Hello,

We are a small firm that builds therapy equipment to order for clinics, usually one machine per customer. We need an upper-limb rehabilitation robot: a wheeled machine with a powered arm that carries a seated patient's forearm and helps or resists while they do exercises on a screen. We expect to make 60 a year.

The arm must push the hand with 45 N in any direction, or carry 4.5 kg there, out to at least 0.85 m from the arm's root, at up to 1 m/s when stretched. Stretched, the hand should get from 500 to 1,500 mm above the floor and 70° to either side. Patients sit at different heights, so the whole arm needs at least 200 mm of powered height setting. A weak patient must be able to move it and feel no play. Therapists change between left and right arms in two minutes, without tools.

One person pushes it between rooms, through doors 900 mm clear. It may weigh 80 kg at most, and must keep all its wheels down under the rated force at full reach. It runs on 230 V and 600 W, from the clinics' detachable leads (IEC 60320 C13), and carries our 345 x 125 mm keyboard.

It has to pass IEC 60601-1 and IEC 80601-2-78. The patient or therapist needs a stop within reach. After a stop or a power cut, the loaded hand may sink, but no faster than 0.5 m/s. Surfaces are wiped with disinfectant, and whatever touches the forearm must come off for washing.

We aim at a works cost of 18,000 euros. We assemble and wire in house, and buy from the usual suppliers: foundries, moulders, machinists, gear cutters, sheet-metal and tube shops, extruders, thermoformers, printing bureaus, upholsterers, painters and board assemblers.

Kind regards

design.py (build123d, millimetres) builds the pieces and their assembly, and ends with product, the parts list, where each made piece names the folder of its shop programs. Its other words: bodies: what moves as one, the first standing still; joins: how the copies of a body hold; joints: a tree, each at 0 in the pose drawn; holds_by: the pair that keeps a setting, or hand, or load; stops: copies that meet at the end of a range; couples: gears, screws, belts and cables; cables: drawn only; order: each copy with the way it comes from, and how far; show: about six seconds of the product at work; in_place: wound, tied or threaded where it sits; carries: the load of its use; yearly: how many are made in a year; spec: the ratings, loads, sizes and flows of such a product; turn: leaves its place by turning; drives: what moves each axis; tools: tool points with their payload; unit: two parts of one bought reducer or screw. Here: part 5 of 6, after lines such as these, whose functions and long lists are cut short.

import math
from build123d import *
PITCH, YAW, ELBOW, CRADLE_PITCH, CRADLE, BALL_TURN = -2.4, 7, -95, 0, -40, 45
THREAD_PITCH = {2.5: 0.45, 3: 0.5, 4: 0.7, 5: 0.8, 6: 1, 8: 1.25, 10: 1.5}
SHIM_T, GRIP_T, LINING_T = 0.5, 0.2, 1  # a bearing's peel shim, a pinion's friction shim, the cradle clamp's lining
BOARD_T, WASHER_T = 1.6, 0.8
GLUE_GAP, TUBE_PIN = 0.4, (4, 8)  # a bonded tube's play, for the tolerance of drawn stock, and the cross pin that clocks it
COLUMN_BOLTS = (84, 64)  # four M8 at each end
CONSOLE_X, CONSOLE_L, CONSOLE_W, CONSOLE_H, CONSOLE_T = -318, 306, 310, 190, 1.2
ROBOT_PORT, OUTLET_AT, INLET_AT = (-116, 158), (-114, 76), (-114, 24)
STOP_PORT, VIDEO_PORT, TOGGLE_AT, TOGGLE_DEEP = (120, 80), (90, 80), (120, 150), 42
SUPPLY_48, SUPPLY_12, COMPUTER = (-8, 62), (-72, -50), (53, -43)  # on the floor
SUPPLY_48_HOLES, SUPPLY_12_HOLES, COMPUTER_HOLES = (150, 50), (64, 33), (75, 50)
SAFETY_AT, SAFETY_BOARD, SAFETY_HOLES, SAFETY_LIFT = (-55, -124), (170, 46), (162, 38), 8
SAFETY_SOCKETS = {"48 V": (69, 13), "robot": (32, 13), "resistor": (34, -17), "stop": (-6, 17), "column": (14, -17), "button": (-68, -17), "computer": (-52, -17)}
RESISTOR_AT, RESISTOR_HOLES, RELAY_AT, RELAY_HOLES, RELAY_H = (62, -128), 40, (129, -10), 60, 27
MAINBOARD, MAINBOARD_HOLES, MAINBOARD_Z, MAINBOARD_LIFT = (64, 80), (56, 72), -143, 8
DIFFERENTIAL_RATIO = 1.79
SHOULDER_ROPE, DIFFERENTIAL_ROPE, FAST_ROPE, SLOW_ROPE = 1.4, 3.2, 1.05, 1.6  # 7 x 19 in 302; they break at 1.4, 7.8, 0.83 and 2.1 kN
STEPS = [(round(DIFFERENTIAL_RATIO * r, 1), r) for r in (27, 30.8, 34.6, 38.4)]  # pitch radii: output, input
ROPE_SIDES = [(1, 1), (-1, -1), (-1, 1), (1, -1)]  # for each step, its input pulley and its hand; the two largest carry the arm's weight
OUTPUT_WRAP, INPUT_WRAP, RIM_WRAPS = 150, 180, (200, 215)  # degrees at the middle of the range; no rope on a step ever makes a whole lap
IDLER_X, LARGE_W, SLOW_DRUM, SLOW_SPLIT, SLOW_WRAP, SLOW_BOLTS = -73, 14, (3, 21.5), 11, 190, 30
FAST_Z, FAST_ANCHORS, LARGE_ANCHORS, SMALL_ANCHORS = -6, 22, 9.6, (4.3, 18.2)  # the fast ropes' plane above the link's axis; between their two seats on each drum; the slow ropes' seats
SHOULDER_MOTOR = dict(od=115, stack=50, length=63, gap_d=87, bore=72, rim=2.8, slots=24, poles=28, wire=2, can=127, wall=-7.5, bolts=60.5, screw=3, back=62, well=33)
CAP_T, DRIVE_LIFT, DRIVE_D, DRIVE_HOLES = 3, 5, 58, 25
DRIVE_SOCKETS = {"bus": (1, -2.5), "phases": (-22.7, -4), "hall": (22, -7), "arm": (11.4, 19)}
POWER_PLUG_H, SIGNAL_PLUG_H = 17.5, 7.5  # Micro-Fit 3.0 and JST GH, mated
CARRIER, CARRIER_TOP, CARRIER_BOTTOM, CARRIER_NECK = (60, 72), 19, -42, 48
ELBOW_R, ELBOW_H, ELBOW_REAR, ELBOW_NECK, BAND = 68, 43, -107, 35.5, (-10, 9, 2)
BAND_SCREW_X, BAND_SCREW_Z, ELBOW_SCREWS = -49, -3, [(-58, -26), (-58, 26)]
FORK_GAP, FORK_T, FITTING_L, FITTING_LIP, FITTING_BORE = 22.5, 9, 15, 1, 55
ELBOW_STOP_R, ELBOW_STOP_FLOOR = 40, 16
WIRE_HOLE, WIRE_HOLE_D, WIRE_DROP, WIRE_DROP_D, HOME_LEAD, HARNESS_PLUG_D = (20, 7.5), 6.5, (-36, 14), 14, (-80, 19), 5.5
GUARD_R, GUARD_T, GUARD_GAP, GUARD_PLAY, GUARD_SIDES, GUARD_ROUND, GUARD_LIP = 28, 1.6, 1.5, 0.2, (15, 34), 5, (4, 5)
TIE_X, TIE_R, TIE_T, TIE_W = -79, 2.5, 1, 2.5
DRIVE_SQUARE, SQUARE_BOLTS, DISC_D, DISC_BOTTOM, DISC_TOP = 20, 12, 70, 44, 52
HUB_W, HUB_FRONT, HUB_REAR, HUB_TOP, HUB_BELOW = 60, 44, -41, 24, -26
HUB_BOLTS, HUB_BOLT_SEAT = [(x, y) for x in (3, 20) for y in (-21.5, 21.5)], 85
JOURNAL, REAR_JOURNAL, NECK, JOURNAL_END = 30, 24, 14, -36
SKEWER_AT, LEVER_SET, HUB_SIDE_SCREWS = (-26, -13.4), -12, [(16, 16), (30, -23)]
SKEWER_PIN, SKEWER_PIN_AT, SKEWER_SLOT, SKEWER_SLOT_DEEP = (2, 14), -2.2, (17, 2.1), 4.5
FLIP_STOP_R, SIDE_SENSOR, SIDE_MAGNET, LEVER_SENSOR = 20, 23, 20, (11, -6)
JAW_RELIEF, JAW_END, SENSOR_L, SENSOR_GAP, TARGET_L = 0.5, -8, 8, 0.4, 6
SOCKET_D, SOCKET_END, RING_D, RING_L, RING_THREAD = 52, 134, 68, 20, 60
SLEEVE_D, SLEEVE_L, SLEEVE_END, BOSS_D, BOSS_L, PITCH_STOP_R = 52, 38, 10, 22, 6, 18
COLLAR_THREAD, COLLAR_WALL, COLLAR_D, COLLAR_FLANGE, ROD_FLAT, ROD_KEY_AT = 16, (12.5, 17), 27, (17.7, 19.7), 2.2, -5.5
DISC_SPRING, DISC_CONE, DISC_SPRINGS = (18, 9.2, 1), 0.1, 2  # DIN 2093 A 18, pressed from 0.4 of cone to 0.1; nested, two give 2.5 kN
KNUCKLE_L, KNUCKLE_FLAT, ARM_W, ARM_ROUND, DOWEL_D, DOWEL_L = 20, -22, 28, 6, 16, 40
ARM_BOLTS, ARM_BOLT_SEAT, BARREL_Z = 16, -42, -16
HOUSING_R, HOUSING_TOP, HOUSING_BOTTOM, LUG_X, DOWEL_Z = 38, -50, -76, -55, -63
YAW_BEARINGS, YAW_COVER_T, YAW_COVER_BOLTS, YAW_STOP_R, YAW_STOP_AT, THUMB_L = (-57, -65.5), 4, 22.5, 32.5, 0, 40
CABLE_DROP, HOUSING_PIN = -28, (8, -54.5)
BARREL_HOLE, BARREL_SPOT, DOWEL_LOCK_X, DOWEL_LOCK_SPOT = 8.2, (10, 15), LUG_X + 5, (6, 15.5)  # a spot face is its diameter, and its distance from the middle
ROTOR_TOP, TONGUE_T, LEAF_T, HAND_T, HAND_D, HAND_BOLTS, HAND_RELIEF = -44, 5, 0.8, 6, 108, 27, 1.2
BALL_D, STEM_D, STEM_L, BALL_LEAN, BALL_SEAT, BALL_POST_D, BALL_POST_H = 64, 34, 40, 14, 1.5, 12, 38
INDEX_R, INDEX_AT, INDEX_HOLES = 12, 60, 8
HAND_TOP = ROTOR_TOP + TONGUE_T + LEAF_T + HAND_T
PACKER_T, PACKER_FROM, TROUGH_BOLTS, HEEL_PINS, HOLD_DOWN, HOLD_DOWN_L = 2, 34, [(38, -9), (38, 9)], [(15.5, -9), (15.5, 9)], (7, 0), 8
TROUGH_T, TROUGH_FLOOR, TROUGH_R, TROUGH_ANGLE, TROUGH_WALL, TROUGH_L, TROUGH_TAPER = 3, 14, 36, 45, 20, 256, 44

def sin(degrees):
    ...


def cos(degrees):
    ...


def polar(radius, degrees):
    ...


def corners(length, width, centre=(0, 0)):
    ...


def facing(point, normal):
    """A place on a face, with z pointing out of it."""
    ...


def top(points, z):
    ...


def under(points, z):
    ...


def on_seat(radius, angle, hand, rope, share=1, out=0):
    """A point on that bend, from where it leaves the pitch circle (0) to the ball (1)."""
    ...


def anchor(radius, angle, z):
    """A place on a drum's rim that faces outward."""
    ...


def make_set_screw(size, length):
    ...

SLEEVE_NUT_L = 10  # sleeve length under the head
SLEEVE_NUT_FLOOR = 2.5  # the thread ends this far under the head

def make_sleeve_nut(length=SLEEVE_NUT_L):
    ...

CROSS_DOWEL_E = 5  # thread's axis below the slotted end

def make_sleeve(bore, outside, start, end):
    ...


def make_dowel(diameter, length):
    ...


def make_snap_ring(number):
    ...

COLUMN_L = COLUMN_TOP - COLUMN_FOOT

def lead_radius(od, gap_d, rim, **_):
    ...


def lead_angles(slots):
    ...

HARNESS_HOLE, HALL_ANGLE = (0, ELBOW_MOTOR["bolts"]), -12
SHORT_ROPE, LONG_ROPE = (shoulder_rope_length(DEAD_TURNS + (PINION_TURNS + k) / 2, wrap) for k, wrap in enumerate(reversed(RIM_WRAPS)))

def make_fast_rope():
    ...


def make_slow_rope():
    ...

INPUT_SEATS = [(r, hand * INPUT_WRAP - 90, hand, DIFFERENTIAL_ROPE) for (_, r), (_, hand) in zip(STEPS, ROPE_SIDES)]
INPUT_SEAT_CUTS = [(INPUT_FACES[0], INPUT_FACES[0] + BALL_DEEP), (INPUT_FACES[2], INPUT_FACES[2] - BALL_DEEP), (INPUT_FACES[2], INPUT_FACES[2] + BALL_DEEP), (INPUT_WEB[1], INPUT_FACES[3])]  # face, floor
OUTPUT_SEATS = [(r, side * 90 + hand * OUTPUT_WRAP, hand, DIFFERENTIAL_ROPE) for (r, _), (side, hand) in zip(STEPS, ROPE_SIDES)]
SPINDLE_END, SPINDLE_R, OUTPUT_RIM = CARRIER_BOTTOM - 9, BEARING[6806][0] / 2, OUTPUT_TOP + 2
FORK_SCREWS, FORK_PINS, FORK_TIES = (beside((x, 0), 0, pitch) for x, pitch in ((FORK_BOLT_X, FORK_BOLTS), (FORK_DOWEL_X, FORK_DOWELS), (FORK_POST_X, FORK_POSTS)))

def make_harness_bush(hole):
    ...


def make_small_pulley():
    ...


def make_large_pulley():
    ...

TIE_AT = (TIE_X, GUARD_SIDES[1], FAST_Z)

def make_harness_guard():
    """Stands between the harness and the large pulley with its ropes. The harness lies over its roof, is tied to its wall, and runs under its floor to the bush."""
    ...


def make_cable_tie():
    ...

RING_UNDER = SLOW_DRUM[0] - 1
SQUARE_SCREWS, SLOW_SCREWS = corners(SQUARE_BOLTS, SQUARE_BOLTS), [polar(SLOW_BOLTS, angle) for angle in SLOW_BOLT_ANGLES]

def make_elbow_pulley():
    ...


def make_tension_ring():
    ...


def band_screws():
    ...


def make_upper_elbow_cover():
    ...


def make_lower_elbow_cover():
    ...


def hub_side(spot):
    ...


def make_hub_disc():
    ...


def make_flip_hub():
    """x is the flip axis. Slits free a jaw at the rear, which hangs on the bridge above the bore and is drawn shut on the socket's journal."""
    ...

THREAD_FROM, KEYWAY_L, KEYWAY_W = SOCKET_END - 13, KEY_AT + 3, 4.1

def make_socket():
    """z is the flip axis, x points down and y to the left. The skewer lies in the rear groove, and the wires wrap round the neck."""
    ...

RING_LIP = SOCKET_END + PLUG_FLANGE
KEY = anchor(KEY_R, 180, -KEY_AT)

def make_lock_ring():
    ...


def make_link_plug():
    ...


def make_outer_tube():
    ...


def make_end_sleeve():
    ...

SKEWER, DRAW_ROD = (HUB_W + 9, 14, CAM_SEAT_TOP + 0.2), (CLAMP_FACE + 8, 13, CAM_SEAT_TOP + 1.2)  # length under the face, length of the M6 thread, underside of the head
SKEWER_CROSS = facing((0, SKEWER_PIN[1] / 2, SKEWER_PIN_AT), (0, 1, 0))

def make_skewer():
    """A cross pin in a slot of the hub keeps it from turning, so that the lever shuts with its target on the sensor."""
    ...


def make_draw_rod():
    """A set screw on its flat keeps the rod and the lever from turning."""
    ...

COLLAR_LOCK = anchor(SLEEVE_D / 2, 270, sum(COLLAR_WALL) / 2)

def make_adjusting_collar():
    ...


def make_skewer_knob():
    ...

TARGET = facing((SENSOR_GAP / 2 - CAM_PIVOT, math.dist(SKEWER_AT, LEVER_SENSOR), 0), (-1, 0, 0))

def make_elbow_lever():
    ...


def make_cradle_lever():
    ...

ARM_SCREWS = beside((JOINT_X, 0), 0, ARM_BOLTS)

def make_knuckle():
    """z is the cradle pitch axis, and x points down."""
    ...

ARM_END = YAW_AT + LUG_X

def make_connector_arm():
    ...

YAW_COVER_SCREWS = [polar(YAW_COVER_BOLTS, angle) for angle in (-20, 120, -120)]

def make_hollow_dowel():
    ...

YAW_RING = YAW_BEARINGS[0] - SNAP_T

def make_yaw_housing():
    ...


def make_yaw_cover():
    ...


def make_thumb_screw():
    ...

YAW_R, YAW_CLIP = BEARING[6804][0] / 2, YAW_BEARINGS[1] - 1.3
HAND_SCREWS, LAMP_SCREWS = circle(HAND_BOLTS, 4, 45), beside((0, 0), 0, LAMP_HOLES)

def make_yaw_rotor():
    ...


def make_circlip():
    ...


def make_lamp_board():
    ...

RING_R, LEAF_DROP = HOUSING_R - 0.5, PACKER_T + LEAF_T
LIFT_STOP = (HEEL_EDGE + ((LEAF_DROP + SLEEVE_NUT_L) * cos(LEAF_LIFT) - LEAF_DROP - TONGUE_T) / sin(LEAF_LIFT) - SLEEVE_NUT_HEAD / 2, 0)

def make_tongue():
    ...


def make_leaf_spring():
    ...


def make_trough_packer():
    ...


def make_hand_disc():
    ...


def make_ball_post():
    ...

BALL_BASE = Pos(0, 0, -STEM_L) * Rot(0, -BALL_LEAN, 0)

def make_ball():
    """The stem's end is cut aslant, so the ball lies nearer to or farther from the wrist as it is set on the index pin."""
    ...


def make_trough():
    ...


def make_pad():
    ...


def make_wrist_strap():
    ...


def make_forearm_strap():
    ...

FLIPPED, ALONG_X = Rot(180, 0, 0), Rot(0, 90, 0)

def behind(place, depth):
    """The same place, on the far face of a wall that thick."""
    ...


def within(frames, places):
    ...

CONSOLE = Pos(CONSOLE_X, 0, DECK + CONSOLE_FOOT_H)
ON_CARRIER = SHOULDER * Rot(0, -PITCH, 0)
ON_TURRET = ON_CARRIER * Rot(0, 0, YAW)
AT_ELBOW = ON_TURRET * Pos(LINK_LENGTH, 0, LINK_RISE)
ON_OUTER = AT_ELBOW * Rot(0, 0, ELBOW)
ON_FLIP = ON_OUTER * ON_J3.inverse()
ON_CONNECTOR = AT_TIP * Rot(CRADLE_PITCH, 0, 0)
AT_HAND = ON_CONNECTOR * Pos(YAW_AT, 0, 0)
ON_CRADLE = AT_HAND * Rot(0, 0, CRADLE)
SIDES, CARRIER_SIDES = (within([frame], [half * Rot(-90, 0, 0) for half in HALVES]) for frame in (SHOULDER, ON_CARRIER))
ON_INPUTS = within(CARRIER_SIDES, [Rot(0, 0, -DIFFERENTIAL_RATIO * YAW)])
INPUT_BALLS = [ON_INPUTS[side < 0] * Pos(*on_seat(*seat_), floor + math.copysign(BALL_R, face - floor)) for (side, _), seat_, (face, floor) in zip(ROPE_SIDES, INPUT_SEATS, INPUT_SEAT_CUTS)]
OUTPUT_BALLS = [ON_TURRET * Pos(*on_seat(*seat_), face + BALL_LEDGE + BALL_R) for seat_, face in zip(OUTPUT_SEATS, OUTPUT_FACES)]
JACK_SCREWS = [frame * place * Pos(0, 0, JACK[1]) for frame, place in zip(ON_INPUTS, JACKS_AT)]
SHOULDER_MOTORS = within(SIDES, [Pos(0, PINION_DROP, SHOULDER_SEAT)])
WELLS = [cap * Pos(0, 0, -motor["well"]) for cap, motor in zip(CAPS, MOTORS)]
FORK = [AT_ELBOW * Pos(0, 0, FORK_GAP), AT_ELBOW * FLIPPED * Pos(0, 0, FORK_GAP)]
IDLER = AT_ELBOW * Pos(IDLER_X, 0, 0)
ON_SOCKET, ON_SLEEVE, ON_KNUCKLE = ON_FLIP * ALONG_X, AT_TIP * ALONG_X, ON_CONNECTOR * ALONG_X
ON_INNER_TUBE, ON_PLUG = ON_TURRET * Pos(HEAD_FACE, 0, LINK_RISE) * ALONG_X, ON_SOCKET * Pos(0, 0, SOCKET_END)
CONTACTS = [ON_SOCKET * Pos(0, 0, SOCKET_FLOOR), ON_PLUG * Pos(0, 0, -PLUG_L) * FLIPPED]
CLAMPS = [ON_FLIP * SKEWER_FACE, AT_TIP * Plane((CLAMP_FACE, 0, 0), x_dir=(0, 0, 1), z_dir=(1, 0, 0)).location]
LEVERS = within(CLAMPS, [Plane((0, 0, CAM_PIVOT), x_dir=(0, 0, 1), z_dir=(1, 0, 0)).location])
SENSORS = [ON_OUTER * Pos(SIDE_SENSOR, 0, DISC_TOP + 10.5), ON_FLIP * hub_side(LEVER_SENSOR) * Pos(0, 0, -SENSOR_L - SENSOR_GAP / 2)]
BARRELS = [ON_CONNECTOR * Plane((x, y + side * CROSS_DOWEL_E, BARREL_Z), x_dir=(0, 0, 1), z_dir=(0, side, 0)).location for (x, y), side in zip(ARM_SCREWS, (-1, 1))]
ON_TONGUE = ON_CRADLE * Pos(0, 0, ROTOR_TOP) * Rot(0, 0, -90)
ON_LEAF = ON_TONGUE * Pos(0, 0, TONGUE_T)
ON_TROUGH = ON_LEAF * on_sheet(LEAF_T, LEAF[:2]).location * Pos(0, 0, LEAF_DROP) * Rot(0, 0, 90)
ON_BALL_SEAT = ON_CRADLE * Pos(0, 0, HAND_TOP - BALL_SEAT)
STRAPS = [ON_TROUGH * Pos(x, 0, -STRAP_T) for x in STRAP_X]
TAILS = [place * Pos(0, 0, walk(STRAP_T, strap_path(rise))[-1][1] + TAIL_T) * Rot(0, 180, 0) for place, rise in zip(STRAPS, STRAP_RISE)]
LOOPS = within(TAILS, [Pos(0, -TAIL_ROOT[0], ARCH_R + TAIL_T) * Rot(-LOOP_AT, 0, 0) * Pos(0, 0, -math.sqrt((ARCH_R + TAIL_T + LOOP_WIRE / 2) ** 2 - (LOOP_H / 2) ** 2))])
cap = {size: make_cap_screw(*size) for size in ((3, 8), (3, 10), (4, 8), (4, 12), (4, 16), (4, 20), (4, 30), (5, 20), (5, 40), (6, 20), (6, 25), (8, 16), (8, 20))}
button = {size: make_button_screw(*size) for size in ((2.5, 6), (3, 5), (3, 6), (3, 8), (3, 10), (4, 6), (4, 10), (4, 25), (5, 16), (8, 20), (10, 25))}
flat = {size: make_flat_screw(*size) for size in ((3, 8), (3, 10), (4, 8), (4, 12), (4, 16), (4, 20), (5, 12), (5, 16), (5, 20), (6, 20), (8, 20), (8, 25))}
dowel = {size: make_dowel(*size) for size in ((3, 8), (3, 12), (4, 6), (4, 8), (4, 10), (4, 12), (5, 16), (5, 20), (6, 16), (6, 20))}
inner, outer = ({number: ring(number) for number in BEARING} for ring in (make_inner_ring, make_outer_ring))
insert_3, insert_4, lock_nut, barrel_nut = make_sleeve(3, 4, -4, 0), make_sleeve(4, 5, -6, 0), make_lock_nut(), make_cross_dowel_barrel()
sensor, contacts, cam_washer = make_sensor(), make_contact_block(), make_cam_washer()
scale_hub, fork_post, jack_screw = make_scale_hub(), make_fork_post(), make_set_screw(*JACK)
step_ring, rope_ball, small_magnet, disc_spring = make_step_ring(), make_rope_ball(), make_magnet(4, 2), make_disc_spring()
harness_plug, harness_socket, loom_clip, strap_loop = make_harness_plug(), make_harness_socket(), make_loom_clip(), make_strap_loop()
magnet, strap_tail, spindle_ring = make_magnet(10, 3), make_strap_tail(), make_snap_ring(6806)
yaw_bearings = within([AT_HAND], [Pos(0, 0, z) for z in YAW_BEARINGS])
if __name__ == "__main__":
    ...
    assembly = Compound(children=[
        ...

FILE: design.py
        *[AT_ELBOW * place * fork_post for place in top(FORK_TIES, 0)],  # Fork post
        AT_ELBOW * Pos(*WIRE_DROP, -FORK_GAP) * make_harness_bush(WIRE_DROP_D),  # Harness bush-1
        AT_ELBOW * make_harness_guard(),  # Harness guard-1
        AT_ELBOW * Pos(*TIE_AT) * make_cable_tie(),  # Harness tie-1
        FORK[0] * Pos(*HOME_LEAD, FORK_T) * make_harness_bush(WIRE_HOLE_D),  # Home lead bush-1
        *[place * flat[5, 20] for place in within(FORK, top(FORK_TIES, FORK_T))],  # Fork post screw
        AT_ELBOW * Pos(-ELBOW_STOP_R, 0, ELBOW_STOP_FLOOR + 0.5) * dowel[6, 16],  # Elbow stop pin-1
        *[place * inner[6805] for place in FORK],  # Elbow inner ring
        *[place * outer[6805] for place in FORK],  # Elbow outer ring
        *[place * Pos(IDLER_X, 0, 0) * inner[698] for place in FORK],  # Idler inner ring
        *[place * Pos(IDLER_X, 0, 0) * outer[698] for place in FORK],  # Idler outer ring
        IDLER * make_small_pulley(),  # Small pulley-1
        IDLER * Pos(0, 0, FAST_Z) * make_large_pulley(),  # Large pulley-1
        ON_OUTER * make_elbow_pulley(),  # Elbow pulley-1
        ON_OUTER * make_tension_ring(),  # Tension ring-1
        *[ON_OUTER * place * cap[4, 16] for place in under(SLOW_SCREWS, RING_UNDER)],  # Tension ring screw
        IDLER * Pos(0, 0, FAST_Z) * Rot(0, 0, 90) * make_fast_rope(),  # Fast rope-1
        AT_ELBOW * Pos(0, 0, sum(SMALL_ANCHORS) / 2) * Rot(0, 0, 90) * make_slow_rope(),  # Slow rope-1
        AT_ELBOW * make_upper_elbow_cover(),  # Upper elbow cover-1
        AT_ELBOW * make_lower_elbow_cover(),  # Lower elbow cover-1
        *[place * button[3, 10] for place in within(FORK, top(ELBOW_SCREWS, FORK_T + 3))],  # Elbow cover screw
        *[AT_ELBOW * place * Pos(0, 0, -0.3) * insert_3 for place in band_screws()],  # Band insert
        *[AT_ELBOW * place * Pos(0, 0, BAND[2]) * flat[3, 8] for place in band_screws()],  # Band screw

        ON_OUTER * make_hub_disc(),  # Hub disc-1
        *[ON_OUTER * place * flat[4, 16] for place in top(SQUARE_SCREWS, DISC_TOP)],  # Hub disc screw
        ON_OUTER * make_sleeve(6, 7.9, -FORK_GAP - 7, DISC_TOP + 1),  # Harness liner-1
        ON_FLIP * make_flip_hub(),  # Flip hub-1
        *[ON_OUTER * place * cap[5, 40] for place in top(HUB_BOLTS, HUB_BOLT_SEAT)],  # Flip hub screw
        *[ON_FLIP * hub_side(spot) * button[3, 6] for spot in HUB_SIDE_SCREWS],  # Hub side screw
        SENSORS[0] * sensor,  # Side sensor-1
        SENSORS[1] * sensor,  # Lever sensor-1
        ON_SOCKET * make_socket(),  # Link socket-1
        ON_SOCKET * Pos(0, FLIP_STOP_R, HUB_FRONT - 3.5) * dowel[4, 12],  # Flip stop pin-1
        ON_PLUG * KEY * Pos(0, 0, -10) * dowel[4, 10],  # Key pin-1
        ON_SOCKET * anchor(JOURNAL / 2 - 2.2, 0, SIDE_MAGNET) * small_magnet,  # Side magnet-1
        *[place * contacts for place in CONTACTS],  # Contact block
        CLAMPS[0] * make_skewer(),  # Skewer-1
        CLAMPS[0] * SKEWER_CROSS * FLIPPED * make_dowel(*SKEWER_PIN),  # Skewer pin-1
        behind(CLAMPS[0], HUB_W) * make_skewer_knob(),  # Skewer knob-1
        CLAMPS[1] * make_draw_rod(),  # Draw rod-1
        ON_SLEEVE * anchor(ROD_FLAT + 20, 0, ROD_KEY_AT) * make_set_screw(4, 20),  # Rod set screw-1
        *[place * cam_washer for place in CLAMPS],  # Cam washer
        LEVERS[0] * make_elbow_lever(),  # Elbow lever-1
        LEVERS[1] * make_cradle_lever(),  # Cradle lever-1
        *[place * Pos(0, 0, -6) * dowel[4, 12] for place in LEVERS],  # Lever pin
        LEVERS[0] * TARGET * Pos(0, 0, -TARGET_L) * dowel[4, TARGET_L],  # Lever target-1
        ON_PLUG * make_link_plug(),  # Link plug-1
        ON_SOCKET * Pos(0, 0, RING_LIP) * make_lock_ring(),  # Lock ring-1
        ON_FLIP * Pos(RING_LIP, 0, 0) * make_outer_tube(),  # Outer tube-1
        ON_SLEEVE * make_end_sleeve(),  # End sleeve-1
        ON_SLEEVE * make_sleeve(42, SLEEVE_D - 1, -LINING_T, 0),  # Friction lining-1
        ON_SLEEVE * Pos(-PITCH_STOP_R, 0, -7.5) * dowel[4, 10],  # Pitch stop pin-1

        ON_KNUCKLE * make_knuckle(),  # Knuckle-1
        ON_KNUCKLE * make_adjusting_collar(),  # Adjusting collar-1
        ON_KNUCKLE * COLLAR_LOCK * Pos(0, 0, 16 + (COLLAR_THREAD - SLEEVE_D) / 2) * make_set_screw(3, 16),  # Collar set screw-1
        *[ON_KNUCKLE * Pos(0, 0, COLLAR_FLANGE[1] + k * DISC_SPRING[2]) * disc_spring for k in range(DISC_SPRINGS)],  # Disc spring
        ON_CONNECTOR * make_connector_arm(),  # Connector arm-1
        *[place * barrel_nut for place in BARRELS],  # Barrel nut
        *[ON_CONNECTOR * place * cap[4, 30] for place in under(ARM_SCREWS, ARM_BOLT_SEAT)],  # Knuckle screw
        ON_CONNECTOR * Pos(ARM_END - DOWEL_L / 2, 0, DOWEL_Z) * ALONG_X * make_hollow_dowel(),  # Hollow dowel-1
        ON_CONNECTOR * Pos(ARM_END - 6, *HOUSING_PIN) * ALONG_X * dowel[3, 12],  # Housing pin-1
        AT_HAND * facing((DOWEL_LOCK_X, DOWEL_D / 2 + 7.98, DOWEL_Z), (0, 1, 0)) * make_set_screw(4, 8),  # Dowel set screw-1
        AT_HAND * make_yaw_housing(),  # Yaw housing-1
        AT_HAND * Pos(0, 0, YAW_RING) * make_snap_ring(6804),  # Yaw snap ring-1
        *[place * inner[6804] for place in yaw_bearings],  # Yaw inner ring
        *[place * outer[6804] for place in yaw_bearings],  # Yaw outer ring
        AT_HAND * Pos(0, 0, HOUSING_BOTTOM - YAW_COVER_T) * make_yaw_cover(),  # Yaw cover-1
        *[AT_HAND * place * flat[3, 10] for place in under(YAW_COVER_SCREWS, HOUSING_BOTTOM - YAW_COVER_T)],  # Yaw cover screw
        AT_HAND * Pos(*polar(YAW_STOP_R, YAW_STOP_AT), HOUSING_TOP + 3 - THUMB_L) * FLIPPED * make_thumb_screw(),  # Thumb screw-1
        ON_CRADLE * make_yaw_rotor(),  # Yaw rotor-1
        ON_CRADLE * Pos(0, 0, YAW_CLIP + 0.08) * make_circlip(),  # Circlip-1
        ON_CRADLE * Pos(0, 0, ROTOR_TOP) * make_lamp_board(),  # Lamp board-1
        *[ON_CRADLE * place * button[2.5, 6] for place in top(LAMP_SCREWS, ROTOR_TOP + BOARD_T)],  # Lamp board screw
        ON_TONGUE * make_tongue(),  # Tongue-1
        ON_LEAF * make_leaf_spring(),  # Leaf spring-1
        ON_CRADLE * Pos(0, 0, HAND_TOP - HAND_T) * make_hand_disc(),  # Hand disc-1
        *[ON_CRADLE * place * flat[4, 16] for place in top(HAND_SCREWS, HAND_TOP)],  # Hand disc screw
        ON_BALL_SEAT * make_ball_post(),  # Ball post-1
        behind(ON_BALL_SEAT, HAND_T - BALL_SEAT) * flat[5, 12],  # Ball post screw-1
        ON_CRADLE * Pos(*polar(INDEX_R, INDEX_AT), HAND_TOP - HAND_T) * dowel[3, 8],  # Index pin-1
        *[ON_BALL_SEAT * place * magnet for place in (Pos(0, 0, BALL_POST_H - 3), Pos(0, 0, BALL_POST_H))],  # Ball magnet
        ON_BALL_SEAT * Rot(0, 0, BALL_TURN) * BALL_BASE.inverse() * make_ball(),  # Ball-1
        ON_TROUGH * make_trough(),  # Trough-1
        ON_TROUGH * Pos(0, 0, -PACKER_T) * make_trough_packer(),  # Trough packer-1
        *[ON_TROUGH * place * flat[4, 12] for place in top(TROUGH_BOLTS + [LIFT_STOP], TROUGH_T)],  # Trough screw
        *[ON_TROUGH * place * lock_nut for place in under(TROUGH_BOLTS, -LEAF_DROP)],  # Trough nut
        ON_TROUGH * Pos(*LIFT_STOP, -LEAF_DROP - SLEEVE_NUT_L) * FLIPPED * make_sleeve_nut(),  # Lift stop-1
        ON_TROUGH * Pos(*HOLD_DOWN, TROUGH_T) * flat[4, 8],  # Hold-down screw-1
        ON_TROUGH * Pos(*HOLD_DOWN, -HOLD_DOWN_L) * FLIPPED * make_sleeve_nut(HOLD_DOWN_L),  # Hold-down-1
        *[ON_TROUGH * place * dowel[4, 8] for place in under(HEEL_PINS, 0)],  # Heel pin
        ON_TROUGH * Pos(0, 0, TROUGH_T) * make_pad(),  # Pad-1
        STRAPS[0] * make_wrist_strap(),  # Wrist strap-1
        STRAPS[1] * make_forearm_strap(),  # Forearm strap-1
        *[place * strap_tail for place in TAILS],  # Strap tail
        *[place * strap_loop for place in LOOPS],  # Strap loop
    ])


# ---------------------------------------------------------------- product
WORLD, X, Y, Z = Location(), (1, 0, 0), (0, 1, 0), (0, 0, 1)
UP, DOWN = Z, (0, 0, -1)
ALUMINIUM, STEEL, SHEET, STAINLESS = "aluminium 6061-T6", "mild steel S235", "steel DC01", "stainless steel 303"
WHITE, IVORY, BLACK, BRIGHT, GREEN = "#ebe8e6 paint", "#e2ddd0 paint", "black paint", "aluminium", "#1d6b3a plastic"


def spot(frame, *point):
    return [round(v, 3) for v in (frame * Pos(*point)).position]


def way(frame, along=Z):
    return [round(v, 6) for v in (frame * Pos(*along)).position - frame.position]


def each(name, first, last=None):
    """The first so many copies, or those from first to last."""
    return [f"{name}-{k}" for k in (range(first, last + 1) if last else range(1, first + 1))]


def one(names, k=1):
    return [f"{name}-{k}" for name in names.split(", ")]


def made(names, material, finish, **more):
    return {name: {"folder": name.lower().replace(" ", "_"), "material": material, "finish": finish, **more} for name in names.split(", ")}


def standard(names, size, **more):
    return {name: {"bought": size, **more} for name in names.split(", ")}


def bought(name, sold_as, material, grams, finish=None, **more):
    return {name: {"bought": sold_as, "material": material, "grams": grams, **({"finish": finish} if finish else {}), **more}}


def hardened(names, diameter, length):
    grams = round(math.pi * diameter ** 2 / 4 * length * 0.00785, 1)
    return {name: {"bought": f"hardened dowel pin {diameter} m6 x {length}, steel, ISO 8734", "material": "hardened steel, 60 HRC", "grams": grams, "finish": "steel"} for name in names.split(", ")}


def thread(male, size, start, end, at=(0, 0), pitch=None):
    return {"male": male, "d": size, "pitch": pitch or THREAD_PITCH[size], "from": [*at, start], "to": [*at, end]}


def tapped(size, start, end, points):
    return [thread(False, size, start, end, at) for at in points]


def rings(name, size):
    return {**standard(f"{name} inner ring", size), **standard(f"{name} outer ring", size)}


def motor_parts(name, sold_as, grams):
    parts = (("stator", "laminated silicon steel"), ("windings", "copper, potted"), ("rotor", "steel ring with neodymium magnets"), ("motor leads", "copper wire in ptfe, glass-epoxy board"))
    return {f"{name} {part}": {"bought": sold_as, "material": material, "grams": mass} for (part, material), mass in zip(parts, grams)}


def pairs(kind, first, second):
    """Joins each of the first to its own of the second, or all to one."""
    return [[a, b, kind] for a, b in zip(first, second * len(first) if len(second) == 1 else second)]


def hinge(name, on, moves, frame, along=Z, **more):
    return {"name": name, "type": "hinge", "on": on, "moves": moves, "at": spot(frame), "axis": way(frame, along), **more}


def put(copies, frame=WORLD, along=Z, travel=40):
    return {"put": [copies] if isinstance(copies, str) else copies, "from": way(frame, along), "travel": travel}


def put_each(copies, places, along=Z, travel=30):
    return [put(copy, place, along, travel) for copy, place in zip(copies, places)]


def group(name, first, *steps):
    return {"group": name, "steps": [{"put": [first] if isinstance(first, str) else first}, *steps]}


def bearing(name, k=1):
    return one(f"{name} inner ring, {name} outer ring", k)


def cable(diameter, finish, *legs):
    """Each leg is a body, a frame and points in it."""
    stations = [(body, Vector(spot(frame, *point))) for body, frame, *points in legs for point in points]
    spans = [b - a for (_, a), (_, b) in zip(stations, stations[1:])]
    heads = [(a + b).normalized() for a, b in zip([Vector()] + spans, spans + [Vector()])]
    return {"d": diameter, "finish": finish, "through": [[body, list(point), [round(v, 4) for v in head]] for (body, point), head in zip(stations, heads)]}


def console_wire(diameter, colour, start, end, height):
    """Rises from one terminal, crosses the console at that height and drops to the other; a panel's terminal is left level."""
    def lead(x, y, z):
        on_floor = z < 20 or (x, y, z) in RELAY_TABS
        return [(x, y, z), (x, y, z + 14), (x, y, (z + height) / 2 + 10)] if on_floor else [(x, y, z), (x - math.copysign(14, x), y, z), (x - math.copysign(30, x), y, (z + height) / 2)]
    first, last = lead(*start), lead(*end)
    return cable(diameter, f"{colour} plastic", ("cart", CONSOLE, *first, ((first[-1][0] + last[-1][0]) / 2, (start[1] + end[1]) / 2, height), *reversed(last)))


def plugged(socket, *heights):
    """A cable's last points, down into a board's socket."""
    return [(*socket, height) for height in (*heights, BOARD_T)]


def arch(start, end, height, bend):
    """A cable rises over start, turns over at that height and comes down over end."""
    span = Vector(*end) - Vector(*start)
    step = span.normalized() * min(bend, span.length / 2)
    crest = [Vector(*start) + step, Vector(*end) - step][:1 + (span.length > 2 * bend + 1)]
    return [(*start, height - bend), *[(point.X, point.Y, height) for point in crest], (*end, height - bend)]


def motor_leads(body, drive, motor):
    """The three phases, and the cable of the Hall sensors and the thermistor, through the motor's cap and straight down into their plugs."""
    radius, (x, y), cap_top = lead_radius(**motor), DRIVE_SOCKETS["phases"], motor["well"] - DRIVE_LIFT - BOARD_T
    out, bend = max(radius, DRIVE_D / 2 + 3.5), 3 * motor["wire"]

    def lead(diameter, colour, angle, start, socket, plug):
        height = max(cap_top + 5.5, plug + bend + 0.5)
        rise = [(*polar(radius, angle), cap_top + 2)] * (height - bend > cap_top + 4)
        return cable(diameter, f"{colour} plastic", (body, drive, (*polar(radius, angle), cap_top - start), *rise, *arch(polar(out, angle), socket, height, bend), *plugged(socket, plug / 2)))

    phases = [lead(motor["wire"], colour, angle, CAP_T - 1, (x, y - 3 * k), POWER_PLUG_H) for k, (angle, colour) in enumerate(zip(lead_angles(motor["slots"]), ("red", "white", "black")), -1)]
    return [*phases, lead(2, "grey", HALL_ANGLE, motor["back"] + CAP_T - (motor["length"] + motor["stack"]) / 2 - 1.2, DRIVE_SOCKETS["hall"], SIGNAL_PLUG_H)]


def differential_rope(step):
    """From its ball in the output pulley to the crossover, and on round the same step of an input pulley to the other ball."""
    (large, small), (side, hand) = STEPS[step], ROPE_SIDES[step]
    output_wrap, input_wrap = OUTPUT_WRAP + hand * YAW, INPUT_WRAP - hand * DIFFERENTIAL_RATIO * YAW
    round_output = [(*polar(large, side * 90 + hand * output_wrap * k / 12), small) for k in range(11, -1, -1)]
    round_input = [(*polar(small, hand * input_wrap * k / 10 - 90), large) for k in range(1, 10)]

    def seated(frame, seat_, level, ball):
        end = (frame.inverse() * ball).position.Z
        return [(*on_seat(*seat_, share), level + (end - level) * min(1, 1.5 * share) ** 2) for share in (0, 0.33, 0.67, 1)]

    return cable(DIFFERENTIAL_ROPE, "steel", ("turret", ON_TURRET, *seated(ON_TURRET, OUTPUT_SEATS[step], small, OUTPUT_BALLS[step])[::-1]), ("carrier", ON_CARRIER, *round_output),
                 ("carrier", CARRIER_SIDES[side < 0], *round_input), (INPUTS[side < 0], ON_INPUTS[side < 0], *seated(ON_INPUTS[side < 0], INPUT_SEATS[step], large, INPUT_BALLS[step])))


def castor(k):
    return one("Castor plate, Castor fork, Castor pedal", k) + each("Castor wheel", 2 * k - 1, 2 * k) + each("Castor tyre", 2 * k - 1, 2 * k)


def motor_steps(name, k, drive, frame):
    """Builds motor k of that name into its can; drive counts all three motors."""
    pinion = f"{name} pinion"
    return [put(bearing(pinion, k), frame, Z, 60), put(f"{pinion}-{k}", frame, Z, 110), put(f"{name} rotor hub-{k}", frame, Z, 50),
            put(one(f"{name} stator, {name} windings, {name} motor leads, {name} rotor", k), frame, Z, 60), put(bearing("Tail", drive), frame),
            put(f"{name} motor cap-{k}", frame), put(each(f"{name} cap screw", 4 * k - 3, 4 * k), frame),
            group(f"scale {drive}", f"Scale hub-{drive}", put(f"Encoder scale-{drive}", frame)), put(f"@scale {drive}", frame), put(f"Scale screw-{drive}", frame),
            put(each("Lead bush", 4 * drive - 3, 4 * drive), frame), put(each("Drive standoff", 3 * drive - 2, 3 * drive), frame), group(f"drive {drive}", f"Drive board-{drive}", put(f"Encoder reader-{drive}", frame, DOWN)), put(f"@drive {drive}", frame),
            put(each("Drive screw", 3 * drive - 2, 3 * drive), frame), put(f"{name} friction shim-{k}", frame, DOWN), put(f"{pinion} half-{k}", frame, DOWN), put(f"Tensioning screw-{drive}", frame, DOWN)]


def cheek_steps(k):
    side = SIDES[k - 1]
    return [group(f"cheek {k}", f"Cheek-{k}", put([f"Trunnion shim-{k}", f"Home switch-{k}"], side, DOWN), put(bearing("Trunnion", 3 * k), side, DOWN)),
            put(each("Cheek dowel", 2 * k - 1, 2 * k), side), put(f"@cheek {k}", side, Z, 60), put(each("Cheek screw", 4 * k - 3, 4 * k), side)]


def shoulder_motor_steps(k):
    side = SIDES[k - 1]
    return [group(f"motor {k}", f"Motor can-{k}", *motor_steps("Shoulder", k, k, SHOULDER_MOTORS[k - 1])), put(f"@motor {k}", side, Z, 70), put(each("Motor can screw", 4 * k - 3, 4 * k), side, Z, 80)]


def input_steps(k):
    """The ropes are laid into the ring and the pulley before these go on."""
    side, (ring, body) = CARRIER_SIDES[k - 1], [step for step, (pulley, _) in enumerate(ROPE_SIDES) if (pulley < 0) == k - 1]
    balls = [put(f"Rope ball-{step + 1}", side, (0, 0, math.copysign(1, INPUT_SEAT_CUTS[step][0] - INPUT_SEAT_CUTS[step][1]))) for step in (ring, body)]
    return [group(f"step ring {k}", f"Step ring-{k}", balls[0]), group(f"input pulley {k}", f"Input pulley-{k}", balls[1], put(f"Home magnet-{k}", side), put(f"Jack screw-{k}", JACK_SCREWS[k - 1])),
            *[put(copies, side, Z, 70) for copies in (f"@step ring {k}", bearing("Trunnion", 3 * k - 2), f"Spacer-{2 * k - 1}", f"@input pulley {k}", each("Step ring screw", 4 * k - 3, 4 * k), bearing("Trunnion", 3 * k - 1), f"Spacer-{2 * k}")]]


def elbow_steps():
    upper, lower = FORK
    return [put(bearing("Elbow", 2), lower, DOWN), put(bearing("Idler", 2), lower, DOWN), put("Harness bush-1", lower, DOWN), put("@idler", AT_ELBOW, Z, 60), put("Elbow fitting-1", AT_ELBOW, (-1, 0, 0)),
            put(each("Elbow dowel", 3, 4), lower), put(each("Elbow plate screw", 3, 4), lower), put("Harness guard-1", AT_ELBOW, Y), put(each("Fork post", 2), AT_ELBOW, Z, 50), put(each("Fork post screw", 3, 4), lower), put("@elbow pulley", AT_ELBOW, Z, 70),
            group("elbow plate", "Elbow plate-1", put(bearing("Elbow", 1), upper, DOWN), put(bearing("Idler", 1), upper, DOWN), put(["Elbow stop pin-1", "Home switch-3", "Home lead bush-1"], upper)),
            put(each("Elbow dowel", 2), upper), put("@elbow plate", upper), put(each("Elbow plate screw", 2) + each("Fork post screw", 2), upper)]


def clamp_steps(k, rod, lever):
    return [put(rod, CLAMPS[k - 1], Z, 90), put(lever, CLAMPS[k - 1], Z, 130), put(f"Lever pin-{k}", LEVERS[k - 1], (DOWN, UP)[k - 1])]


INPUTS, ROTORS, SUPPORTS = ["left input", "right input"], ["left rotor", "right rotor"], ["Tray clip-1", "Tray clip-2", "Tray hook-1"]
CASTOR = "twin-wheel medical castor 100 mm with brake, plate 78 x 68, 100 kg"
LIFT = "three-section lifting column, linear actuator with lead screw, 230 V 120 W, 2500 N, 250 mm stroke, end switches and buttons"
FAN, STOP = "fan 60 x 60 x 15, 12 V 1.2 W", "stop pendant with latching mushroom button, two break contacts and 3 m coiled lead, 60 V 2 A"
ROPE, INLINE = "stainless steel wire rope", "keyed in-line connector 5.5 mm, 6 poles, 30 V 1 A"
BACK = CONSOLE_L / 2 - 16  # the terminals of the panels' sockets
INLET, OUTLET, SWITCH = (BACK - 6, *INLET_AT), (BACK - 6, *OUTLET_AT), (CONSOLE_L / 2 - TOGGLE_DEEP, *TOGGLE_AT)
TERMINAL_Z, BOARD_Z = CONSOLE_T + 16, CONSOLE_T + SAFETY_LIFT + BOARD_T
MOTOR_TERMINALS = [(SUPPLY_48[0] + 104.5, SUPPLY_48[1] + k * 9.5, TERMINAL_Z) for k in range(-3, 4)]
LOGIC_TERMINALS = [(SUPPLY_12[0] + 56.5, SUPPLY_12[1] + k * 9.5, TERMINAL_Z) for k in range(-2, 3)]
COMPUTER_PORTS = [(COMPUTER[0] + 47, COMPUTER[1] + (k - 1.5) * 9.5, TERMINAL_Z) for k in range(4)]
RELAY_TABS = [(RELAY_AT[0] - 8, RELAY_AT[1] + y, CONSOLE_T + RELAY_H) for y in (18, 0, -18)]  # mains in, coil, mains out
SAFETY_PORTS = {name: (SAFETY_AT[0] + x, SAFETY_AT[1] + y, BOARD_Z) for name, (x, y) in SAFETY_SOCKETS.items()}
SENSOR_LEADS = [(-1, "brown"), (0, "black"), (1, "blue")]
ON_DRIVES = within(WELLS, [Pos(0, 0, CAP_T + DRIVE_LIFT + BOARD_T)])
OVER_CAP = SHOULDER_MOTOR["well"] - DRIVE_LIFT - BOARD_T + 4  # above a shoulder drive, where cables cross the motor's cap
ROUND_GUARD = [(-81.5, 22.3, 7.5), (TIE_X, 27.5, 7.5), (TIE_X, 33, 5.3), *[(TIE_X, GUARD_SIDES[1] + TIE_R / 2, FAST_Z + z) for z in (6, 0, -6)],
               (TIE_X, 33, -17.3), (-78.5, 28, -19.5), (-76, 23, -19.5), (-70, 21, -19.5), (-50, 20, -19.5)]  # the arm's harness, from the elbow fitting to the lower plate
COIL = [(-150 - 1.5 * k, 195 + 16 * cos(90 * k), 170 + 16 * sin(90 * k)) for k in range(89)]  # the pendant's lead: 22 turns of 32

product = {
    "name": "Upper-limb rehabilitation robot",
    "yearly": 60,
    "pieces": {
        **made("Base plate", STEEL, WHITE),
        **made("Handle foot, Handle leg, Handle bow, Pendant plate", STEEL, IVORY),
        **made("Keyboard tray", "ABS", "#ebe8e6 plastic"),
        **made("Tray clip, Tray hook", "PETG", "#ebe8e6 plastic"),
        **made("Console tray, Console lid, Socket panel, Button panel", SHEET, WHITE),
        **made("Column flange, Column post, Foot plate, Front bracket, Rear bracket, Cheek, Motor can, Shoulder rotor hub, Elbow rotor hub, Shoulder motor cap, Elbow motor cap", ALUMINIUM, BRIGHT),
        **made("Finger bar, Scale hub, Stop dog, Fork post", ALUMINIUM, BRIGHT),
        **made("Yaw buffer", "TPU", "black rubber"),  # polyurethane plate, 95 Shore A
        **made("Shoulder plate, Carrier, Spacer, Input pulley, Step ring, Turret can, Elbow fitting, Elbow plate, Large pulley, Elbow pulley, Tension ring, Hub disc, Link plug", ALUMINIUM, BRIGHT),
        **made("Frame floor, Stop block, Flip hub, Yaw housing, Yaw cover, Yaw rotor, Hand disc, Ball post", ALUMINIUM, BRIGHT),
        **made("Output pulley", ALUMINIUM, BRIGHT, threads=[thread(True, 2 * SPINDLE_R, SPINDLE_END, CARRIER_BOTTOM - 1.5, pitch=1.5)]),
        **made("Spindle nut", STAINLESS, "steel", threads=[thread(False, 2 * SPINDLE_R, 0, -8, pitch=1.5)]),

        **made("Link socket", ALUMINIUM, BRIGHT, threads=[thread(True, RING_THREAD, THREAD_FROM, SOCKET_END, pitch=1.5)]),
        **made("Lock ring", ALUMINIUM, "#b3a88f paint", threads=[thread(False, RING_THREAD, 3 - RING_L, -4, pitch=1.5)]),
        **made("End sleeve", ALUMINIUM, BRIGHT, threads=[thread(False, 6, -SLEEVE_END, BOSS_L)]),
        **made("Knuckle", ALUMINIUM, BRIGHT, threads=[thread(False, COLLAR_THREAD, *COLLAR_WALL, pitch=1)]),
        **made("Adjusting collar", STAINLESS, "steel", threads=[thread(True, COLLAR_THREAD, COLLAR_WALL[0], COLLAR_FLANGE[0] - 1.5, pitch=1)]),
        **made("Skewer", "alloy steel 42CrMo4", "blackened steel", threads=[thread(True, 6, -SKEWER[0], SKEWER[1] - SKEWER[0])]),
        **made("Draw rod", "alloy steel 42CrMo4", "blackened steel", threads=[thread(True, 6, -DRAW_ROD[0], DRAW_ROD[1] - DRAW_ROD[0])]),
        **made("Shoulder pinion, Shoulder pinion half, Elbow pinion, Elbow pinion half, Trunnion, Small pulley, Hollow dowel", STAINLESS, "steel"),
        **made("Cam washer", "steel C45", "blackened steel"),
        **made("Grab handle", ALUMINIUM, BLACK),
        **made("Elbow lever, Cradle lever", "aluminium 7075-T6", BLACK),
        **made("Inner tube, Outer tube", ALUMINIUM, IVORY),
        **made("Turret head, Connector arm", ALUMINIUM, WHITE),
        **made("Shoulder cover", "ABS", WHITE),
        **made("Shield, Turret cap, Upper elbow cover, Lower elbow cover", "resin", WHITE),
        **made("Harness guard", "resin", "#f0f0f0 plastic"),
        **made("Tongue, Trough packer", "aluminium 5052-H32", BRIGHT),
        **made("Leaf spring", "stainless spring steel 301", "steel", flexible=True),
        **made("Trough", "aluminium 5052-H32", IVORY),
        **made("Ball", "acrylic", "clear"),
        **made("Pad", "foam", "#141414 foam"),
        **made("Wrist strap, Forearm strap, Strap tail", "fabric", "#141414 fabric"),
        **made("Mainboard, Safety board, Drive board, Lamp board", "FR4", GREEN),

        **standard("Castor screw", "ISO7380 M8x20", finish=WHITE), **standard("Castor nut", "DIN1587 M8"), **standard("Handle screw", "ISO7380 M10x25"),
        **standard("Flange screw", "ISO4762 M8x16"), **standard("Post screw", "ISO4762 M8x20"), **standard("Foot plate screw", "ISO10642 M8x25"),
        **standard("Floor screw", "ISO4762 M6x20"), **standard("Cheek screw", "ISO4762 M6x25"), **standard("Tensioning screw", "ISO4762 M5x20"),
        **standard("Turret head screw", "ISO4762 M5x20"), **standard("Flip hub screw", "ISO4762 M5x40"), **standard("Shield screw, Turret screw", "ISO4762 M4x12"),
        **standard("Motor can screw, Tension ring screw", "ISO4762 M4x16"), **standard("Step ring screw", "ISO4762 M4x20"), **standard("Trunnion screw", "ISO7380 M5x16"), **standard("Shoulder earth screw", "ISO4762 M6x20"),
        **standard("Knuckle screw", "ISO4762 M4x30"), **standard("Shoulder cap screw", "ISO4762 M3x8"), **standard("Turret cap screw", "ISO4762 M3x10"),
        **standard("Console peg", "ISO4762 M4x8"), **standard("Supply screw, Foot screw", "ISO7380 M4x6"), **standard("Earth stud, Elbow cap screw", "ISO7380 M4x10"),
        **standard("Cover screw", "ISO7380 M4x10", finish="blackened steel"), **standard("Fan screw", "ISO7380 M4x25"),
        **standard("Panel screw, Lid screw, Resistor screw, Relay screw, Board screw, Hub side screw", "ISO7380 M3x6"), **standard("Mains screw, Loom screw, Scale screw", "ISO7380 M3x8"),
        **standard("Drive screw", "ISO7380 M3x5"), **standard("Elbow cover screw", "ISO7380 M3x10", finish="blackened steel"), **standard("Lamp board screw", "ISO7380 M2.5x6"),
        **standard("Shoulder plate screw", "ISO10642 M8x20"), **standard("Grab handle screw, Finger bar screw, Stop dog screw, Fork post screw", "ISO10642 M5x20"), **standard("Bracket screw", "ISO10642 M4x20"),
        **standard("Stop block screw", "ISO10642 M6x20"), **standard("Elbow plate screw", "ISO10642 M5x16"), **standard("Ball post screw", "ISO10642 M5x12"),
        **standard("Hub disc screw, Hand disc screw", "ISO10642 M4x16"), **standard("Tray screw", "ISO10642 M4x12", finish="blackened steel"),
        **standard("Trough screw", "ISO10642 M4x12"), **standard("Hold-down screw", "ISO10642 M4x8"), **standard("Yaw cover screw", "ISO10642 M3x10"), **standard("Band screw", "ISO10642 M3x8", finish="blackened steel"),
        **standard("Dowel set screw", "ISO4026 M4x8"), **standard("Spindle set screw", "ISO4026 M4x6"), **standard("Rod set screw", "ISO4026 M4x20"), **standard("Collar set screw", "ISO4026 M3x16"),
        **standard("Jack screw", "ISO4026 M5x20"), **standard("Shoulder earth nut", "ISO4032 M6"),
        **standard("Trough nut", "ISO10511 M4"), **standard("Earth nut, Fan nut", "ISO4032 M4"), **standard("Mains nut, Loom nut", "ISO4032 M3"),
        **standard("Panel clinch nut, Tray clinch nut", "CLINCH M3"), **standard("Foot clinch nut", "CLINCH M4"), **standard("Clip insert", "INSERT M4x6"), **standard("Band insert", "INSERT M3x4"),
        **standard("Floor dowel", "ISO2338 5x16"), **standard("Cheek dowel", "ISO2338 5x20"), **standard("Ball magnet", "MAGNET 10x3"), **standard("Side magnet, Home magnet", "MAGNET 4x2"),
        **hardened("Stop dog dowel", 6, 20), **hardened("Elbow dowel", 5, 16), **hardened("Skewer pin", *SKEWER_PIN), **hardened("Elbow stop pin, Head dowel", 6, 16), **hardened("Lever pin, Flip stop pin, Turret dowel", 4, 12), **hardened("Key pin, Pitch stop pin", 4, 10),
        **hardened("Tube pin, Heel pin", *TUBE_PIN), **hardened("Lever target", 4, TARGET_L), **hardened("Housing pin", 3, 12), **hardened("Index pin", 3, 8),
        **rings("Shoulder pinion", "BEARING 6804"), **rings("Elbow pinion", "BEARING 6902"), **rings("Tail", "BEARING 6901"), **rings("Trunnion", "BEARING 6805"),
        **rings("Elbow", "BEARING 6805"), **rings("Idler", "BEARING 698"), **rings("Yaw", "BEARING 6804"),
        **bought("Spindle inner ring", "thin-section ball bearing 30 x 42 x 7, shielded", "bearing steel", 10), **bought("Spindle outer ring", "thin-section ball bearing 30 x 42 x 7, shielded", "bearing steel", 16),
        **bought("Circlip", "shaft retaining ring for 20 mm, 1.2 thick", "spring steel", 1.3, "blackened steel", flexible=True),
        **bought("Spindle snap ring", "snap ring SB 42 for a bore", "spring steel", 3.3, "blackened steel", flexible=True),
        **bought("Yaw snap ring", "snap ring SB 32 for a bore", "spring steel", 2.5, "blackened steel", flexible=True),
        **bought("Board standoff", "hexagon standoff M3 x 8, male and female", "brass", 1.6, threads=[thread(True, 3, 0, -6), thread(False, 3, MAINBOARD_LIFT, 1)]),
        **bought("Drive standoff", "hexagon standoff M3 x 5, male and female", "brass", 1, threads=[thread(True, 3, 0, -4), thread(False, 3, DRIVE_LIFT, 1)]),
        **bought("Cover standoff", "hexagon standoff M4 x 10, male and female", "brass", 3.2, threads=[thread(True, 4, 0, -6), thread(False, 4, 10, 1)]),
        **bought("Thumb screw", "knurled thumb screw M4 x 40 with a locking patch", "steel", 6, "blackened steel", threads=[thread(True, 4, 0, -THUMB_L)]),
        **bought("Skewer knob", "quick-release skewer nut M6 with a nylon insert", "aluminium", 8, BLACK, threads=[thread(False, 6, 0, 13)]),
        **bought("Buffer", "bump stop 20 x 15, 90 Shore A, with M6 stud", "polyurethane rubber", 9, "black rubber", threads=[thread(True, 6, 0, -10)]),
        **bought("Barrel nut", "cross dowel barrel nut M4, 8 x 10, slotted, steel", STEEL, 3.3, "zinc steel", threads=[{**thread(False, 4, 0, 0), "from": [-4, 0, -CROSS_DOWEL_E], "to": [4, 0, -CROSS_DOWEL_E]}]),
        **bought("Lift stop", "sleeve nut M4 x 10, flat head 12, hexagon socket 3, steel", STEEL, 2.8, "zinc steel", threads=[thread(False, 4, -10, -2.5)]),
        **bought("Hold-down", "flat-head barrel post M4, 6 x 8, hexagon socket, steel", STEEL, 2.5, "zinc steel", threads=[thread(False, 4, -HOLD_DOWN_L, -SLEEVE_NUT_FLOOR)]),
        **bought("Disc spring", "conical spring washer 18 x 9.2 x 1, free height 1.4, as pressed to 1.1 with 1250 N", "spring steel 51CrV4", 1.48, "blackened steel"),
        **bought("Strap loop", "rectangular webbing loop for 45 mm", "acetal", 1.3, "black plastic"),
        **bought("Loom clip", "screw-on cable tie mount", "nylon", 0.4, "#f0f0f0 plastic"),
        **bought("Trunnion shim", "laminated shim 33 x 36.8, 0.5 when peeled to fit", "stainless steel", 0.9),
        **bought("Shoulder friction shim", "diamond-coated friction shim 9 x 19 x 0.2", "nickel-plated steel", 0.3),
        **bought("Elbow friction shim", "diamond-coated friction shim 9 x 14 x 0.2", "nickel-plated steel", 0.15),
        **bought("Friction lining", "clutch facing 42 x 51 x 1", "phenolic friction lining", 1.3, "#3a3632 plastic"),
        **bought("Earth washer", "toothed lock washer M4", "spring steel", 0.2),
        **bought("Shoulder earth washer", "toothed lock washer M6", "spring steel", 0.4),
        **bought("Shoulder earth lug", "crimp ring terminal M6 for 2.5 mm2", "tinned copper", 1.6, "zinc steel"),
        **bought("Lead bush", "push-in insulating bush for a 4.5 mm hole", "nylon", 0.1, "#f0f0f0 plastic"),
        **bought("Harness bush", "push-in insulating bush for a 14 mm hole", "nylon", 0.5, "#f0f0f0 plastic"),
        **bought("Harness tie", "cable tie 2.5 x 100, cut short", "nylon", 0.1, "black plastic"),
        **bought("Home lead bush", "push-in insulating bush for a 6.5 mm hole", "nylon", 0.2, "#f0f0f0 plastic"),
        **bought("Harness liner", "polyurethane tube 8 x 1, cut to length", "polyurethane", 2, "#f0f0f0 plastic"),
        **bought("Board post", "self-adhesive board support, 8 high", "nylon", 0.6, "#f0f0f0 plastic"),
        **bought("Console foot", "screw-on rubber foot 20 x 8", "rubber", 2.5, "black rubber"),

        **bought("Castor plate", CASTOR, "steel", 220, "zinc steel"), **bought("Castor fork", CASTOR, "nylon", 300, "#d9d6c8 plastic"), **bought("Castor pedal", CASTOR, "nylon", 20, "#55554f plastic"),
        **bought("Castor wheel", CASTOR, "nylon", 90, "#d9d6c8 plastic"), **bought("Castor tyre", CASTOR, "polyurethane", 38, "#55554f rubber"),
        **bought("Column outer section", LIFT, "aluminium", 3300, BRIGHT, threads=tapped(8, 0, 16, corners(*COLUMN_BOLTS))),
        **bought("Column middle section", LIFT, "aluminium", 1700, BRIGHT),
        **bought("Column inner section", LIFT, "aluminium, with steel screw and motor", 4000, BRIGHT, threads=tapped(8, COLUMN_L, COLUMN_L - 16, corners(*COLUMN_BOLTS))),
        **bought("Keyboard", "wireless keyboard with its cells", "ABS", 400, "#f0f0f0 plastic"),
        **bought("Motor supply", "medical power supply, 230 V to 48 V 10 A, 480 W", "steel case with electronics", 1300, "zinc steel", threads=tapped(4, 0, 7, corners(*SUPPLY_48_HOLES))),
        **bought("Logic supply", "medical power supply, 230 V to 12 V 6 A, 72 W", "steel case with electronics", 350, "zinc steel", threads=tapped(4, 0, 7, corners(*SUPPLY_12_HOLES))),
        **bought("Computer", "fanless embedded computer with CAN port, 12 V 25 W", "aluminium case with electronics", 500, BLACK, threads=tapped(4, 0, 7, corners(*COMPUTER_HOLES))),
        **bought("Braking resistor", "aluminium-clad resistor 22 ohm 25 W", "aluminium", 18, "brass"),
        **bought("Column relay", "flange-mount power relay, two make contacts 250 V 20 A, coil 48 V 1.7 W", "PBT with copper and steel", 85, "black plastic"),
        **bought("Fan frame", FAN, "PBT", 25, "black plastic"), **bought("Fan rotor", FAN, "PBT", 15, "black plastic"), **bought("Fan guard", "wire finger guard for a 60 mm fan", "steel", 11, "blackened steel"),
        **bought("Mains inlet", "appliance inlet IEC 60320 C14, 250 V 10 A", "nylon", 12, "black plastic"),
        **bought("Mains outlet", "double appliance outlet IEC 60320 sheet F, 250 V 10 A", "nylon", 35, "black plastic"),
        **bought("Column plug", "moulded appliance plug IEC 60320 sheet E on the column's lead, 250 V 10 A", "PVC", 22, "black plastic"),
        **bought("Robot socket", "ring-lock panel socket M16, 8 poles and a leading earth contact, 60 V 16 A", "brass", 20, "brass", threads=[thread(True, 16, 0, -16, pitch=1), thread(True, 16, 2, 9, pitch=1)]),
        **bought("Robot socket nut", "panel nut M16 x 1", "brass", 3, "brass", threads=[thread(False, 16, 0, 3, pitch=1)]),
        **bought("Robot plug", "ring-lock cable plug M16, 8 poles and a leading earth contact, 60 V 16 A", "brass and plastic", 40, "brass", threads=[thread(False, 16, 2.5, 9, pitch=1)]),
        **bought("Twin socket", "push-pull panel socket M16, 4 poles, 30 V 2 A", "brass", 20, "chrome", threads=[thread(True, 16, 0, -16, pitch=1)]),
        **bought("Video socket", "push-pull panel socket M12 for video, 5 V", "brass", 11, "chrome", threads=[thread(True, 12, 0, -16, pitch=1)]),
        **bought("Pendant socket", "ring-lock panel socket M12, 4 poles, 60 V 2 A", "brass", 11, "chrome", threads=[thread(True, 12, 0, -16, pitch=1), thread(True, 12, 2, 9, pitch=1)]),
        **bought("Signal socket nut", "panel nut M12 x 1", "brass", 2, "chrome", threads=[thread(False, 12, 0, 3, pitch=1)]),
        **bought("Pendant plug", "ring-lock cable plug M12, 4 poles, 60 V 2 A", "brass and plastic", 22, "black plastic", threads=[thread(False, 12, 2.5, 9, pitch=1)]),
        **bought("Mains switch", "two-pole toggle switch with thermal circuit breaker, M12 bush, 250 V 4 A", "brass and plastic", 55, "chrome", threads=[thread(True, 12, -CONSOLE_T, 9, pitch=1)]),
        **bought("Mains switch nut", "panel nut M12 x 1", "brass", 2, "chrome", threads=[thread(False, 12, 0, 3, pitch=1)]),
        **bought("Power button", "sealed piezo button 19 mm, 24 V 0.2 A", "stainless steel and plastic", 22, "steel", threads=[thread(True, 19, 0, -20, pitch=1)]),
        **bought("Power button nut", "panel nut M19 x 1", "brass", 3.4, "chrome", threads=[thread(False, 19, 0, 3, pitch=1)]),
        **bought("Stop pendant", STOP, "polycarbonate", 160, "#e6c11e plastic"), **bought("Stop button", STOP, "polycarbonate", 15, "#c0281e plastic"), **standard("Pendant magnet", "MAGNET 30x5"),
        **bought("Screen", "OLED module 128 x 32, 3.3 V 20 mA", "glass and FR4", 3, "black plastic"),
        **motor_parts("Shoulder", "frameless torque motor 115 x 50, bore 72, 8.2 N m, Hall sensors, thermistor, wound for 1.2 N m/A", (1097.2, 370, 683.4, 5.24)),
        **motor_parts("Elbow", "frameless torque motor 70 x 22, bore 40, 1.53 N m, Hall sensors, thermistor, wound for 0.37 N m/A", (212.3, 110, 133, 2.88)),
        **bought("Encoder scale", "reflective glass code disc 20 mm, bore 10, 420 lines", "glass", 0.6, "chrome"),
        **bought("Encoder reader", "reflective optical encoder chip, 3.3 V 27 mA", "epoxy", 0.06, "black plastic"),
        **bought("Side sensor", "Hall switch in a 4 mm barrel, 12 V 5 mA", "brass and epoxy", 0.4, "black plastic"),
        **bought("Home switch", "Hall switch in a 4 mm barrel, 12 V 5 mA", "brass and epoxy", 0.4, "black plastic"),
        **bought("Harness plug", INLINE, "PBT with gold contacts", 0.5, "black plastic"), **bought("Harness socket", INLINE, "PBT with gold contacts", 0.4, "black plastic"),
        **bought("Lever sensor", "inductive proximity switch in a 4 mm barrel, 12 V 10 mA", "brass and epoxy", 0.4, "black plastic"),
        **bought("Contact block", "round spring-contact block with flange and locating peg, 4 poles, 1.5 mm stroke, 30 V 2 A", "PBT with gold contacts", 6, "black plastic"),
        **bought("Shoulder rope", f"two pairs of wire ropes 1.4 mm 7 x 19, 1.4 kN each, with a swaged ball at each end, {SHORT_ROPE:.1f} and {LONG_ROPE:.1f} between centres, within 0.3", ROPE, 28, "steel", flexible=True),
        **bought("Fast rope", "pair of wire ropes 1.05 mm 7 x 19, 0.83 kN, with a swaged ball at each end", ROPE, 15, "steel", flexible=True),
        **bought("Slow rope", "pair of wire ropes 1.6 mm 7 x 19, 2.1 kN, with a swaged ball at each end", ROPE, 12, "steel", flexible=True),
        **bought("Rope ball", "ball end 6.4 mm, swaged on a 3.2 mm wire rope", "stainless steel", 0.8, "steel"),
    },
    "bodies": {
        "cart": ["Base plate-1"],
        **{f"castor {k}": one("Castor fork, Castor pedal", k) for k in range(1, 5)},
        **{f"wheel {k}": one("Castor wheel, Castor tyre", k) for k in range(1, 9)},
        "fan": ["Fan rotor-1"],
        "stop button": ["Stop button-1"],
        "middle section": ["Column middle section-1"],
        "shoulder": one("Column inner section, Shoulder plate, Grab handle, Front bracket, Rear bracket, Mainboard, Screen, Frame floor, Stop block, Finger bar")
        + one("Shoulder earth screw, Shoulder earth washer, Shoulder earth lug, Shoulder earth nut") + one("Robot socket, Robot socket nut, Robot plug", 2)
        + [copy for k in (1, 2) for copy in one("Grab handle screw, Finger bar screw, Floor dowel, Stop block screw, Buffer, Cheek, Trunnion shim, Shoulder cover, Motor can, Shoulder stator, Shoulder windings, Shoulder motor leads, "
                                                "Shoulder pinion outer ring, Shoulder motor cap, Tail outer ring, Drive board, Encoder reader, Shoulder rope, Home switch", k)]
        + each("Shoulder plate screw", 4) + each("Bracket screw", 4) + each("Board standoff", 5, 8) + each("Board screw", 5, 8) + each("Floor screw", 4) + each("Cheek dowel", 4) + each("Cheek screw", 8)
        + each("Cover standoff", 4) + each("Cover screw", 12) + each("Motor can screw", 8) + each("Shoulder cap screw", 8) + each("Lead bush", 8) + each("Drive standoff", 6) + each("Drive screw", 6)
        + ["Trunnion outer ring-3", "Trunnion outer ring-6"],
        **{ROTORS[k - 1]: one("Shoulder rotor, Shoulder rotor hub, Shoulder pinion, Shoulder pinion half, Shoulder friction shim, Shoulder pinion inner ring, Tensioning screw, Tail inner ring, Encoder scale, Scale hub, Scale screw", k) for k in (1, 2)},
        **{INPUTS[k - 1]: one("Input pulley, Step ring, Jack screw, Home magnet", k) + each("Step ring screw", 4 * k - 3, 4 * k) + each("Trunnion outer ring", 3 * k - 2, 3 * k - 1)
           + [f"Rope ball-{step}" for step, (side, _) in enumerate(ROPE_SIDES, 1) if (side < 0) == k - 1] for k in (1, 2)},
        "carrier": one("Carrier, Yaw buffer") + each("Trunnion", 2) + each("Trunnion screw", 8) + each("Trunnion inner ring", 6) + each("Spacer", 4) + each("Spindle snap ring", 2) + each("Spindle outer ring", 2) + each("Shield", 2) + each("Shield screw", 4),
        "turret": one("Output pulley, Stop dog, Spindle nut, Spindle set screw, Turret can, Elbow stator, Elbow windings, Elbow motor leads, Elbow pinion outer ring, Elbow motor cap, Turret head, Turret cap, Inner tube, "
                      "Elbow fitting, Elbow stop pin, Harness bush, Harness guard, Harness tie, Home lead bush, Fast rope, Slow rope, Upper elbow cover, Lower elbow cover, Turret dowel, Head dowel, Harness plug, Harness socket") + one("Tail outer ring, Drive board, Encoder reader, Home switch", 3)
        + [copy for k in (1, 2) for copy in one("Spindle inner ring, Turret cap screw, Elbow plate, Fork post, Stop dog dowel, Elbow outer ring, Idler outer ring", k)]
        + each("Elbow plate screw", 4) + each("Fork post screw", 4) + each("Stop dog screw", 3)
        + each("Elbow cap screw", 4) + each("Lead bush", 9, 12) + each("Drive standoff", 7, 9) + each("Drive screw", 7, 9) + each("Turret screw", 6) + each("Turret head screw", 4)
        + each("Elbow dowel", 4) + each("Elbow cover screw", 4) + each("Band insert", 3) + each("Band screw", 3) + each("Rope ball", 5, 8) + each("Tube pin", 2),
        "elbow rotor": one("Elbow rotor, Elbow rotor hub, Elbow pinion, Elbow pinion half, Elbow friction shim, Elbow pinion inner ring") + one("Tensioning screw, Tail inner ring, Encoder scale, Scale hub, Scale screw", 3),
        "idler": one("Small pulley, Large pulley") + each("Idler inner ring", 2),
        "flip hub": one("Elbow pulley, Hub disc, Harness liner, Flip hub, Skewer, Skewer pin, Skewer knob, Cam washer") + each("Elbow inner ring", 2) + each("Hub disc screw", 4) + each("Flip hub screw", 4) + one("Side sensor, Lever sensor, Tension ring")
        + each("Tension ring screw", 4) + each("Hub side screw", 2) + one("Harness plug, Harness socket", 2) + ["Home magnet-3"],
        "elbow lever": one("Elbow lever, Lever pin, Lever target"),
        "outer link": one("Link socket, Flip stop pin, Key pin, Side magnet, Link plug, Lock ring, Outer tube, End sleeve, Friction lining, Pitch stop pin, Draw rod, Rod set screw") + each("Tube pin", 3, 4) + each("Contact block", 2) + ["Cam washer-2"],
        "cradle lever": ["Cradle lever-1", "Lever pin-2"],
